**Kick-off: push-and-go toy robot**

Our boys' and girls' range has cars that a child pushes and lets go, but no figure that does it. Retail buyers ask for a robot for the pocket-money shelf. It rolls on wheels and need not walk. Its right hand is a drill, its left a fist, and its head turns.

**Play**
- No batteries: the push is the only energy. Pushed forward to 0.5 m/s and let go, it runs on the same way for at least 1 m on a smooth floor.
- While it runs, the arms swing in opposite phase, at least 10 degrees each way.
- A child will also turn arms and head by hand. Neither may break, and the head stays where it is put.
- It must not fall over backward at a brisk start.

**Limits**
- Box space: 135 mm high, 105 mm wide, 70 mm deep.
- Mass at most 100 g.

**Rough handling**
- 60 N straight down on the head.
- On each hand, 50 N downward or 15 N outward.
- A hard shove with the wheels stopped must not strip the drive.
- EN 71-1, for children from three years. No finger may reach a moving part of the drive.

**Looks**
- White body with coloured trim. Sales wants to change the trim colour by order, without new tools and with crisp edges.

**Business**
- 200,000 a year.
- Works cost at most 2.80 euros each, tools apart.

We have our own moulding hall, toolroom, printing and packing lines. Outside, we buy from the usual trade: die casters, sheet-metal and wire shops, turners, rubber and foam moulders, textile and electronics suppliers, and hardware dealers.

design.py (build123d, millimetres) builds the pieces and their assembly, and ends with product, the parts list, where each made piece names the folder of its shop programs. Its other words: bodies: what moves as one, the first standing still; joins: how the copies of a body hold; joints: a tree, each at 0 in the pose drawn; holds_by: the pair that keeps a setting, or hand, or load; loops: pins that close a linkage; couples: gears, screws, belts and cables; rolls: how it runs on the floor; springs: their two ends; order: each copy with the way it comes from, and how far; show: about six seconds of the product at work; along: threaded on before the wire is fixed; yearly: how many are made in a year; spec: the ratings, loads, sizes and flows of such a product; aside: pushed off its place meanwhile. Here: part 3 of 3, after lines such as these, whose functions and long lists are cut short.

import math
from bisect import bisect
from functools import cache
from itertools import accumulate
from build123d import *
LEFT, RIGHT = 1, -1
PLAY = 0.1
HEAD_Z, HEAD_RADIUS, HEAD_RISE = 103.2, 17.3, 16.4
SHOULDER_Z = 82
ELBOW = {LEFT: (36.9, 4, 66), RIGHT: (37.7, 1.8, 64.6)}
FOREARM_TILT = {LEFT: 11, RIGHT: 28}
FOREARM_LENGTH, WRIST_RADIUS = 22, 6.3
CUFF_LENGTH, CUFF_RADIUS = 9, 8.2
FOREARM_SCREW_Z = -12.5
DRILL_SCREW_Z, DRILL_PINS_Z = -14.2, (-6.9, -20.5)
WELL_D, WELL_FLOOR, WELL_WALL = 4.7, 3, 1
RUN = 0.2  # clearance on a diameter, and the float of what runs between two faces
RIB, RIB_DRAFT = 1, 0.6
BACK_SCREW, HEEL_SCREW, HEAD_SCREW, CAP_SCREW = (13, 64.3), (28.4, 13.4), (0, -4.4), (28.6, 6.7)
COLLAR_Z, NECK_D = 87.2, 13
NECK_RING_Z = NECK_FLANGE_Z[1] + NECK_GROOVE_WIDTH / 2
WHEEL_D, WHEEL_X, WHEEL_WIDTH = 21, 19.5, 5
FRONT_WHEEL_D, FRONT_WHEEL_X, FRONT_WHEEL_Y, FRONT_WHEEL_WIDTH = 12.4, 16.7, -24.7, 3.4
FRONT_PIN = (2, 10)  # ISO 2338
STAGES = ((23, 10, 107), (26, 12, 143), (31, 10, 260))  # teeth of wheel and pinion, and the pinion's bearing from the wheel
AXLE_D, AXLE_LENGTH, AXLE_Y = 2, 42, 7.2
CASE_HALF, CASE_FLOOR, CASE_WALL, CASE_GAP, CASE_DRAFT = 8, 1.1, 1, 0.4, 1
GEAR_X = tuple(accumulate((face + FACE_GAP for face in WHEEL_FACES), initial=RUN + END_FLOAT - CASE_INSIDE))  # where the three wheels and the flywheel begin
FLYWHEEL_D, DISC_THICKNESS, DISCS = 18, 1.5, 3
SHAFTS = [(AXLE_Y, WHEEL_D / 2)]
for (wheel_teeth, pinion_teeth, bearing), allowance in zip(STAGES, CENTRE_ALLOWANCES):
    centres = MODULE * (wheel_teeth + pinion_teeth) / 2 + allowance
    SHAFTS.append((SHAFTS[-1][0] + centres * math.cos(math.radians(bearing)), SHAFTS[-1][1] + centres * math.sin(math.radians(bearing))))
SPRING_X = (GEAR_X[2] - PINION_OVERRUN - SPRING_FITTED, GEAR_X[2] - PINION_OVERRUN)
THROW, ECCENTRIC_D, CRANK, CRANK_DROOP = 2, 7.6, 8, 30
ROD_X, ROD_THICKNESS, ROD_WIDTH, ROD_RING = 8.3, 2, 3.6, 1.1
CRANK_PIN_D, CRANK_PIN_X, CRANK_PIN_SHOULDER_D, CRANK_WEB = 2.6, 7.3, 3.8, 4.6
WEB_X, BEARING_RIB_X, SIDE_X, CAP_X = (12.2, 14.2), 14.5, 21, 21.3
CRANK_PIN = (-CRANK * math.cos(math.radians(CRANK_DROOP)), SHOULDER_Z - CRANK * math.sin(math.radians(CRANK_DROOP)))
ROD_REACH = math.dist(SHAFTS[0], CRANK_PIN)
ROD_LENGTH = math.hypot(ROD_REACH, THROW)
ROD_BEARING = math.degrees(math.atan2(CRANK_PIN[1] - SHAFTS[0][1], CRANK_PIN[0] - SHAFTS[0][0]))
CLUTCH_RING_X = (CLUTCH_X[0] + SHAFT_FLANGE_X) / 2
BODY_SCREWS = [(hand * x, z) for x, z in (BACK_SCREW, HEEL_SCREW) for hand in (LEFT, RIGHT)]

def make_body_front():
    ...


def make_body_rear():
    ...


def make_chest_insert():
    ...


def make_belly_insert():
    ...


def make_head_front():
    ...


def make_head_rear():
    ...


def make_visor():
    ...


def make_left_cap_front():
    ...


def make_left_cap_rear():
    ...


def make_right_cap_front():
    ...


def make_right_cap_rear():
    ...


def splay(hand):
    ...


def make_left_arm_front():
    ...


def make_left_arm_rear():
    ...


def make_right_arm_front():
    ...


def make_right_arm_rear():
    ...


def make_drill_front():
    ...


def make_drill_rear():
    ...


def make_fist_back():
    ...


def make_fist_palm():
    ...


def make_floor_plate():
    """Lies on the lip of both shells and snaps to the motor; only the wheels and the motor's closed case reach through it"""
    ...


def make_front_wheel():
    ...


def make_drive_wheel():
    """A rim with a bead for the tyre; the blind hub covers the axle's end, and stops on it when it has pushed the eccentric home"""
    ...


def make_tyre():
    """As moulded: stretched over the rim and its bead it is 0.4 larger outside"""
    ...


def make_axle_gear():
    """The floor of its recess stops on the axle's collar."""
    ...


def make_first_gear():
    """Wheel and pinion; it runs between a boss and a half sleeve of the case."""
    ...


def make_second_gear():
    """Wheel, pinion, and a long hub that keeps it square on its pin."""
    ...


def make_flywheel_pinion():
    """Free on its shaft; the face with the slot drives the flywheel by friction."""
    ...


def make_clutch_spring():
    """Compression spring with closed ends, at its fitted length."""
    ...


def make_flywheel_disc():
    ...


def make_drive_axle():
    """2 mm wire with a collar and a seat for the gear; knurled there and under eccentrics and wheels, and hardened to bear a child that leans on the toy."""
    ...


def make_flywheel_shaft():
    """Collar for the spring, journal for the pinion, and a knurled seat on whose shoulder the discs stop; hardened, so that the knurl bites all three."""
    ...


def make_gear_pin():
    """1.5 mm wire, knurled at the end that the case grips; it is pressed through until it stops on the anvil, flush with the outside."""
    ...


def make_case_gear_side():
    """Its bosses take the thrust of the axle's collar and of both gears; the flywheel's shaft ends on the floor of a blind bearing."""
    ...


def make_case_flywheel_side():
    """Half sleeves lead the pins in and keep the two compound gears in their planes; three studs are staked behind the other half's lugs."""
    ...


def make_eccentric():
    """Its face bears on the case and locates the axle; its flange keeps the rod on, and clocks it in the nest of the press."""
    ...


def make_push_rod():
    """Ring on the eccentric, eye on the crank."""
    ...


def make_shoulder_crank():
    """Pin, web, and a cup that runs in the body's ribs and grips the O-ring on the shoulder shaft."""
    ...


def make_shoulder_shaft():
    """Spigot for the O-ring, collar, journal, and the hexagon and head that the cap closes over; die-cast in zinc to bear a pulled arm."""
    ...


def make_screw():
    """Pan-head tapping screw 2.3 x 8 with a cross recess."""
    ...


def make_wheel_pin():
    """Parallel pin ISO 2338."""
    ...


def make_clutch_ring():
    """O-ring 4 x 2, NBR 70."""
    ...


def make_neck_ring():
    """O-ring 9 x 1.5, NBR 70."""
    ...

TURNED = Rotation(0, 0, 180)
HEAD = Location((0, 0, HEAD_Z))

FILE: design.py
SHOULDER = Location((0, 0, SHOULDER_Z))
ARM = {hand: Location((hand * x, y, z), (-FOREARM_TILT[hand], 0, 0)) for hand, (x, y, z) in ELBOW.items()}
FOREARM_PLACE = ARM[LEFT] * splay(LEFT)
FIST = FOREARM_PLACE * Location((0, 0, -FOREARM_LENGTH - PLAY))
DRILL_PLACE = ARM[RIGHT] * Location((0, 0, -CUFF_LENGTH - PLAY))
ECCENTRIC_BEARING = {hand: ROD_BEARING - 90 * hand for hand in (LEFT, RIGHT)}

ECCENTRIC = {hand: (AXLE_Y + THROW * math.cos(math.radians(a)), WHEEL_D / 2 + THROW * math.sin(math.radians(a))) for hand, a in ECCENTRIC_BEARING.items()}
# Each gear is turned so that a gap of its pinion takes a tooth of the wheel before it
PHASES = [0.0]
for wheel_teeth, pinion_teeth, bearing in STAGES:
    PHASES.append(bearing + 180 - (PHASES[-1] - bearing) * wheel_teeth / pinion_teeth + 180 / pinion_teeth)


def on_shaft(x, centre, turn=0.0, way=LEFT):
    """The place of a piece whose z runs along a shaft at centre (y, z), its own x turned up from +y by turn."""
    return Plane((x, *centre), x_dir=(0, math.cos(math.radians(turn)), math.sin(math.radians(turn))), z_dir=(way, 0, 0)).location


def in_well(x, z):
    return Location((x, WELL_FLOOR, z), (-90, 0, 0))


def rod_place(hand):
    x = ROD_X if hand == LEFT else -ROD_X - ROD_THICKNESS
    return on_shaft(x, ECCENTRIC[hand], ROD_BEARING + hand * math.degrees(math.atan2(THROW, ROD_REACH)))


if __name__ == "__main__":
    screw, disc, gear_pin, wheel_pin = make_screw(), make_flywheel_disc(), make_gear_pin(), make_wheel_pin()
    front_wheel, drive_wheel, tyre = make_front_wheel(), make_drive_wheel(), make_tyre()
    eccentric, rod, crank = make_eccentric(), make_push_rod(), make_shoulder_crank()
    shoulder_shaft, clutch_ring = make_shoulder_shaft(), make_clutch_ring()
    front_axis, hands = (FRONT_WHEEL_Y, FRONT_WHEEL_D / 2), (LEFT, RIGHT)
    assembly = Compound(children=[
        Location() * make_body_front(),  # Body front-1
        TURNED * make_body_rear(),  # Body rear-1
        Location() * make_chest_insert(),  # Chest insert-1
        Location() * make_belly_insert(),  # Belly insert-1
        Location() * make_floor_plate(),  # Floor plate-1
        HEAD * make_head_front(),  # Head front-1
        HEAD * TURNED * make_head_rear(),  # Head rear-1
        HEAD * make_visor(),  # Visor-1
        Location((0, 0, NECK_RING_Z)) * make_neck_ring(),  # Neck ring-1
        SHOULDER * make_left_cap_front(),  # Left cap front-1
        SHOULDER * TURNED * make_left_cap_rear(),  # Left cap rear-1
        SHOULDER * make_right_cap_front(),  # Right cap front-1
        SHOULDER * TURNED * make_right_cap_rear(),  # Right cap rear-1
        ARM[LEFT] * make_left_arm_front(),  # Left arm front-1
        ARM[LEFT] * make_left_arm_rear(),  # Left arm rear-1
        ARM[RIGHT] * make_right_arm_front(),  # Right arm front-1
        ARM[RIGHT] * make_right_arm_rear(),  # Right arm rear-1
        DRILL_PLACE * make_drill_front(),  # Drill front-1
        DRILL_PLACE * TURNED * make_drill_rear(),  # Drill rear-1
        FIST * Rotation(0, 0, 90) * make_fist_back(),  # Fist back-1
        FIST * Rotation(0, 0, -90) * make_fist_palm(),  # Fist palm-1
        *[on_shaft(hand * FRONT_WHEEL_X, front_axis) * front_wheel for hand in hands],  # Front wheel
        *[on_shaft(hand * FRONT_WHEEL_X - FRONT_PIN[1] / 2, front_axis) * wheel_pin for hand in hands],  # Wheel pin
        on_shaft(0, (0, 0)) * make_case_gear_side(),  # Case gear side-1
        on_shaft(0, (0, 0)) * make_case_flywheel_side(),  # Case flywheel side-1
        on_shaft(0, SHAFTS[0]) * make_drive_axle(),  # Drive axle-1
        on_shaft(GEAR_X[0], SHAFTS[0], PHASES[0]) * make_axle_gear(),  # Axle gear-1
        on_shaft(GEAR_X[1], SHAFTS[1], PHASES[1]) * make_first_gear(),  # First gear-1
        on_shaft(GEAR_X[2], SHAFTS[2], PHASES[2]) * make_second_gear(),  # Second gear-1
        on_shaft(GEAR_X[3], SHAFTS[3], PHASES[3]) * make_flywheel_pinion(),  # Flywheel pinion-1
        on_shaft(0, SHAFTS[3]) * make_flywheel_shaft(),  # Flywheel shaft-1
        on_shaft(SPRING_X[0], SHAFTS[3]) * make_clutch_spring(),  # Clutch spring-1
        *[on_shaft(GEAR_X[3] + k * DISC_THICKNESS, SHAFTS[3]) * disc for k in range(DISCS)],  # Flywheel disc
        *[on_shaft(0, shaft) * gear_pin for shaft in SHAFTS[1:3]],  # Gear pin
        *[on_shaft(hand * WHEEL_X, SHAFTS[0], 0, hand) * drive_wheel for hand in hands],  # Drive wheel
        *[on_shaft(hand * WHEEL_X, SHAFTS[0], 0, hand) * tyre for hand in hands],  # Tyre
        *[on_shaft(hand * (CASE_HALF + RUN), SHAFTS[0], ECCENTRIC_BEARING[hand], hand) * eccentric for hand in hands],  # Eccentric
        *[rod_place(hand) * rod for hand in hands],  # Push rod
        *[on_shaft(0, (0, SHOULDER_Z), 180 + CRANK_DROOP, hand) * crank for hand in hands],  # Shoulder crank
        *[on_shaft(0, (0, SHOULDER_Z), 0, hand) * shoulder_shaft for hand in hands],  # Shoulder shaft
        *[on_shaft(hand * CLUTCH_RING_X, (0, SHOULDER_Z)) * clutch_ring for hand in hands],  # Clutch ring
        *[in_well(x, z) * screw for x, z in BODY_SCREWS],  # Screw
        HEAD * in_well(*HEAD_SCREW) * screw,  # Screw-5
        SHOULDER * in_well(*CAP_SCREW) * screw,  # Screw-6
        SHOULDER * in_well(-CAP_SCREW[0], CAP_SCREW[1]) * screw,  # Screw-7
        FOREARM_PLACE * in_well(0, FOREARM_SCREW_Z) * screw,  # Screw-8
        DRILL_PLACE * in_well(0, DRILL_SCREW_Z) * screw,  # Screw-9
    ])


# ---------------------------------------------------------------- product
def made(names, material, finish, **more):
    return {name: {"folder": name.lower().replace(" ", "_"), "material": material, "finish": finish, **more} for name in names}


def hinge(name, on, moves, x, centre, **more):
    return {"name": name, "type": "hinge", "on": on, "moves": moves, "at": [x, *centre], "axis": [1, 0, 0], **more}


def crank_angle(reach):
    """The angle at the shoulder between axle and crank pin, when these two are reach apart."""
    apart = math.dist(SHAFTS[0], (0, SHOULDER_Z))
    return math.degrees(math.acos((apart ** 2 + CRANK ** 2 - reach ** 2) / (2 * apart * CRANK)))


def put(copies, way=None, travel=0):
    return {"put": copies, "from": way, "travel": travel} if way else {"put": copies}


def group(name, *steps):
    return {"group": name, "steps": list(steps)}


FROM_FRONT, FROM_BEHIND, FROM_LEFT, FROM_RIGHT, FROM_ABOVE = [0, -1, 0], [0, 1, 0], [1, 0, 0], [-1, 0, 0], [0, 0, 1]
ROD_SPRUNG = ROD_X + ROD_THICKNESS + RUN - CRANK_PIN_X
BEHIND_ARM = {hand: [0, math.cos(math.radians(tilt)), -math.sin(math.radians(tilt))] for hand, tilt in FOREARM_TILT.items()}
PALM_SIDE = list((FIST * Location((-1, 0, 0))).position - FIST.position)
SWING = [whole(crank_angle(ROD_REACH) - crank_angle(ROD_LENGTH + way * THROW)) for way, whole in ((1, math.floor), (-1, math.ceil))]
BLUE = "#0f45c4 plastic"
SIDES = ((LEFT, "left", 1), (RIGHT, "right", 2))
FLYWHEEL_DISCS = [f"Flywheel disc-{k + 1}" for k in range(DISCS)]

product = {
    "name": "Push-and-go toy robot",
    "yearly": 200000,
    "pieces": {
        **made(["Body front", "Body rear", "Head front", "Head rear", "Left cap front", "Left cap rear", "Right cap front", "Right cap rear",
                "Left arm front", "Left arm rear", "Right arm front", "Right arm rear", "Case gear side", "Push rod"], "ABS", "white plastic"),
        **made(["Case flywheel side", "Floor plate"], "ABS", "white plastic", set=True),
        **made(["Drill front", "Drill rear", "Fist back", "Fist palm", "Front wheel"], "ABS", BLUE),
        **made(["Visor", "Chest insert", "Belly insert"], "ABS", BLUE, set=True),
        **made(["Drive wheel"], "ABS", "black plastic"),
        **made(["Tyre"], "rubber NR", "black rubber"),
        **made(["First gear", "Flywheel pinion"], "PA6", "ivory plastic"),
        **made(["Axle gear", "Second gear", "Eccentric", "Shoulder crank"], "acetal (POM)", "white plastic"),
        **made(["Shoulder shaft"], "zinc Zamak 5", "zinc steel"),
        **made(["Drive axle", "Flywheel shaft"], "steel C45", "nickel"),
        **made(["Gear pin"], "cold-heading steel C10C", "nickel"),
        **made(["Flywheel disc"], "steel DC01", "zinc steel"),
        **made(["Clutch spring"], "spring steel", "steel"),
        "Wheel pin": {"bought": "ISO2338 2x10"},
        "Screw": {"bought": "TAPPING 2.3x8"},
        "Clutch ring": {"bought": "ORING 4x2"},
        "Neck ring": {"bought": "ORING 9x1.5"},
    },
    "bodies": {
        "frame": ["Body front-1", "Body rear-1"],
        "head": ["Head front-1", "Head rear-1", "Visor-1", "Neck ring-1", "Screw-5"],
        "left arm": ["Left cap front-1", "Left cap rear-1", "Left arm front-1", "Left arm rear-1", "Fist back-1", "Fist palm-1",
                     "Shoulder shaft-1", "Clutch ring-1", "Screw-6", "Screw-8"],
        "right arm": ["Right cap front-1", "Right cap rear-1", "Right arm front-1", "Right arm rear-1", "Drill front-1", "Drill rear-1",
                      "Shoulder shaft-2", "Clutch ring-2", "Screw-7", "Screw-9"],
        **{f"{side} crank": [f"Shoulder crank-{n}"] for hand, side, n in SIDES},
        "axle": ["Drive axle-1", "Axle gear-1", *(f"{piece}-{n}" for piece in ("Eccentric", "Drive wheel", "Tyre") for n in (1, 2))],
        "first gear": ["First gear-1"],
        "second gear": ["Second gear-1"],
        "flywheel pinion": ["Flywheel pinion-1"],
        "flywheel": ["Flywheel shaft-1", *FLYWHEEL_DISCS, "Clutch spring-1"],
        **{f"{side} rod": [f"Push rod-{n}"] for hand, side, n in SIDES},
        **{f"{side} front wheel": [f"Front wheel-{n}"] for hand, side, n in SIDES},
    },
    "joins": [
        # The halves that have no screw of their own are solvent-cemented at their pins
        ["Right arm rear-1", "Right arm front-1", "glue"],
        ["Fist palm-1", "Fist back-1", "glue"],
        *([insert, "Body front-1", "stake"] for insert in ("Chest insert-1", "Belly insert-1")),
        ["Visor-1", "Head front-1", "stake"],
        ["Case flywheel side-1", "Case gear side-1", "stake"],
        *(["Floor plate-1", copy, "snap"] for copy in ("Case gear side-1", "Case flywheel side-1")),
        *(["Floor plate-1", f"Wheel pin-{n}", "stake"] for n in (1, 2)),
        ["Axle gear-1", "Drive axle-1", "press"],
        *([copy, "Flywheel shaft-1", "press"] for copy in FLYWHEEL_DISCS),
        *([f"{piece}-{n}", "Drive axle-1", "press"] for piece in ("Eccentric", "Drive wheel") for n in (1, 2)),
        *([f"Gear pin-{n}", "Case gear side-1", "press"] for n in (1, 2)),
        # A tyre is stretched on and held by the rim's bead
        *([f"Tyre-{n}", f"Drive wheel-{n}", "press"] for n in (1, 2)),
    ],
    "joints": [
        hinge("drive axle", "frame", "axle", 0, SHAFTS[0]),
        hinge("first gear", "frame", "first gear", GEAR_X[1], SHAFTS[1]),
        hinge("second gear", "frame", "second gear", GEAR_X[2], SHAFTS[2]),
        hinge("flywheel", "frame", "flywheel pinion", 0, SHAFTS[3]),
        hinge("flywheel clutch", "flywheel pinion", "flywheel", 0, SHAFTS[3], holds_by=["Flywheel pinion-1", "Flywheel disc-1"]),
        *(hinge(f"{side} front wheel", "frame", f"{side} front wheel", hand * FRONT_WHEEL_X, (FRONT_WHEEL_Y, FRONT_WHEEL_D / 2)) for hand, side, n in SIDES),
        *(hinge(f"{side} rod", "axle", f"{side} rod", hand * (ROD_X + ROD_THICKNESS / 2), ECCENTRIC[hand]) for hand, side, n in SIDES),
        # The throw of the eccentrics sets this range; beyond it a hand turns the arm all round on its clutch.
        *(hinge(f"{side} shoulder", "frame", f"{side} crank", hand * (BEARING_RIB_X + RIB / 2), (0, SHOULDER_Z), range=SWING) for hand, side, n in SIDES),
        *(hinge(f"{side} clutch", f"{side} crank", f"{side} arm", hand * CLUTCH_RING_X, (0, SHOULDER_Z), holds_by=[f"Clutch ring-{n}", f"Shoulder crank-{n}"])
          for hand, side, n in SIDES),
        {"name": "neck", "type": "hinge", "on": "frame", "moves": "head", "at": [0, 0, COLLAR_Z], "axis": [0, 0, 1], "holds_by": ["Neck ring-1", "Body rear-1"]},
    ],
    "loops": [{"between": [f"{side} rod", f"{side} crank"], "at": [hand * (ROD_X + ROD_THICKNESS / 2), *CRANK_PIN], "axis": [1, 0, 0]} for hand, side, n in SIDES],
    "couples": [
        {"follows": follows, "drive": drive, "ratio": -wheel_teeth / pinion_teeth, "between": between}
        for (wheel_teeth, pinion_teeth, bearing), (follows, drive, between) in zip(STAGES, (
            ("first gear", "drive axle", ["First gear-1", "Axle gear-1"]),
            ("second gear", "first gear", ["Second gear-1", "First gear-1"]),
            ("flywheel", "second gear", ["Flywheel pinion-1", "Second gear-1"])))
    ],
    "springs": [{"copy": "Clutch spring-1", "from": ["flywheel", [SPRING_X[0], *SHAFTS[3]]], "to": ["flywheel pinion", [SPRING_X[1], *SHAFTS[3]]]}],
    # It has no electrics: the hand that pushes it spins up the flywheel, which then drives wheels and arms.
    "rolls": {"along": [0, -1, 0], "driven_by": "drive axle",
              "wheels": [["drive axle", "Tyre-1", "Tyre-2"], ["left front wheel", "Front wheel-1"], ["right front wheel", "Front wheel-2"]]},
    "order": [
        group("axle", put(["Drive axle-1"]), put(["Axle gear-1"], FROM_LEFT, 30)),
        group("flywheel", put(["Flywheel shaft-1"]), *(put([copy], FROM_LEFT, 16) for copy in ("Clutch spring-1", "Flywheel pinion-1", *FLYWHEEL_DISCS))),
        group("left rod", put(["Eccentric-1"]), put(["Push rod-1"], FROM_RIGHT, 5)),
        group("right rod", put(["Eccentric-2"]), put(["Push rod-2"], FROM_LEFT, 5)),
        group("left wheel", put(["Drive wheel-1"]), put(["Tyre-1"], FROM_LEFT, 8)),
        group("right wheel", put(["Drive wheel-2"]), put(["Tyre-2"], FROM_RIGHT, 8)),
        *(group(f"{side} front wheel", put([f"Front wheel-{n}"]), put([f"Wheel pin-{n}"], FROM_LEFT, 10)) for hand, side, n in SIDES),
        group("fist", put(["Fist back-1"]), put(["Fist palm-1"], PALM_SIDE, 10)),
        group("left forearm", put(["Left arm front-1"]), put(["@fist"], BEHIND_ARM[LEFT], 20), put(["Left arm rear-1"], BEHIND_ARM[LEFT], 20),
              put(["Screw-8"], BEHIND_ARM[LEFT], 20)),
        group("right forearm", put(["Right arm front-1"]), put(["Right arm rear-1"], BEHIND_ARM[RIGHT], 20),
              put(["Drill front-1"], [-v for v in BEHIND_ARM[RIGHT]], 20), put(["Drill rear-1"], BEHIND_ARM[RIGHT], 20), put(["Screw-9"], BEHIND_ARM[RIGHT], 20)),
        *(group(f"{side} arm", put([f"{side.title()} cap front-1"]), put([f"Shoulder shaft-{n}"], FROM_BEHIND, 25),
                put([f"@{side} forearm"], FROM_BEHIND, 25), put([f"{side.title()} cap rear-1"], FROM_BEHIND, 25), put([f"Screw-{5 + n}"], FROM_BEHIND, 20),
                put([f"Clutch ring-{n}"], [-hand, 0, 0], 8), put([f"Shoulder crank-{n}"], [-hand, 0, 0], 10)) for hand, side, n in SIDES),
        group("head", put(["Head front-1"]), put(["Visor-1"], FROM_FRONT, 15), put(["Head rear-1"], FROM_BEHIND, 15), put(["Screw-5"], FROM_BEHIND, 25),
              put(["Neck ring-1"], [0, 0, -1], 6)),
        # Gears, journals and eccentrics are greased as they go in, and the eccentrics are pressed on in a jig, 180 degrees apart.
        group("motor", put(["Case gear side-1"]), put(["Gear pin-1", "Gear pin-2"], FROM_LEFT, 18), put(["@axle"], FROM_LEFT, 32),
              put(["First gear-1"], FROM_LEFT, 18), put(["Second gear-1"], FROM_LEFT, 18), put(["@flywheel"], FROM_LEFT, 18),
              put(["Case flywheel side-1"], FROM_LEFT, 26), put(["@left rod"], FROM_LEFT, 16), put(["@right rod"], FROM_RIGHT, 16),
              put(["@left wheel"], FROM_LEFT, 10), put(["@right wheel"], FROM_RIGHT, 10)),
        # The wheel pins are staked in and the motor snaps on, so the chassis holds together whichever way up it is.
        group("chassis", put(["Floor plate-1"]), put(["@left front wheel", "@right front wheel"], FROM_ABOVE, 12), put(["@motor"], FROM_ABOVE, 18)),
        # The front shell lies on its face.
        put(["Body front-1"]),
        put(["Chest insert-1", "Belly insert-1"], FROM_FRONT, 18),
        put(["@chassis"], FROM_BEHIND, 45),
        # One gripper springs the top of the rod inward (0.7 N, 0.5 % strain) while the other lays the arm in, and then lets its eye slide over the crank pin.
        *({**put([f"@{side} arm"], FROM_BEHIND, 25), "aside": {f"Push rod-{n}": [-hand * ROD_SPRUNG, 0, 0]}} for hand, side, n in SIDES),
        put(["@head"], FROM_BEHIND, 25),
        put(["Body rear-1"], FROM_BEHIND, 35),
        put([f"Screw-{n}" for n in range(1, 5)], FROM_BEHIND, 32),
    ],
    "show": [
        {"move": {"drive axle": 1080}, "seconds": 4, "steady": True},
        {"move": {"neck": 45}, "seconds": 0.7},
        {"move": {"neck": -45}, "seconds": 1},
        {"move": {"neck": 0}, "seconds": 0.6},
    ],
    "spec": {"grams": 84, "size": [94, 60, 120],
             # A child leans on the head, shoves the toy until the flywheel's clutch slips, and pulls each hand down or bends it outward.
             "loads": [{"on": "Head front-1", "newtons": 60, "way": [0, 0, -1], "at": [0, -1, HEAD_Z + HEAD_RISE]},
                       {"joint": "drive axle", "newton_metres": 0.05},
                       *({"on": copy, "newtons": newtons, "way": way} for hand, copy in ((LEFT, "Fist back-1"), (RIGHT, "Drill front-1"))
                         for newtons, way in ((50, [0, 0, -1]), (15, [hand, 0, 0])))]},
}
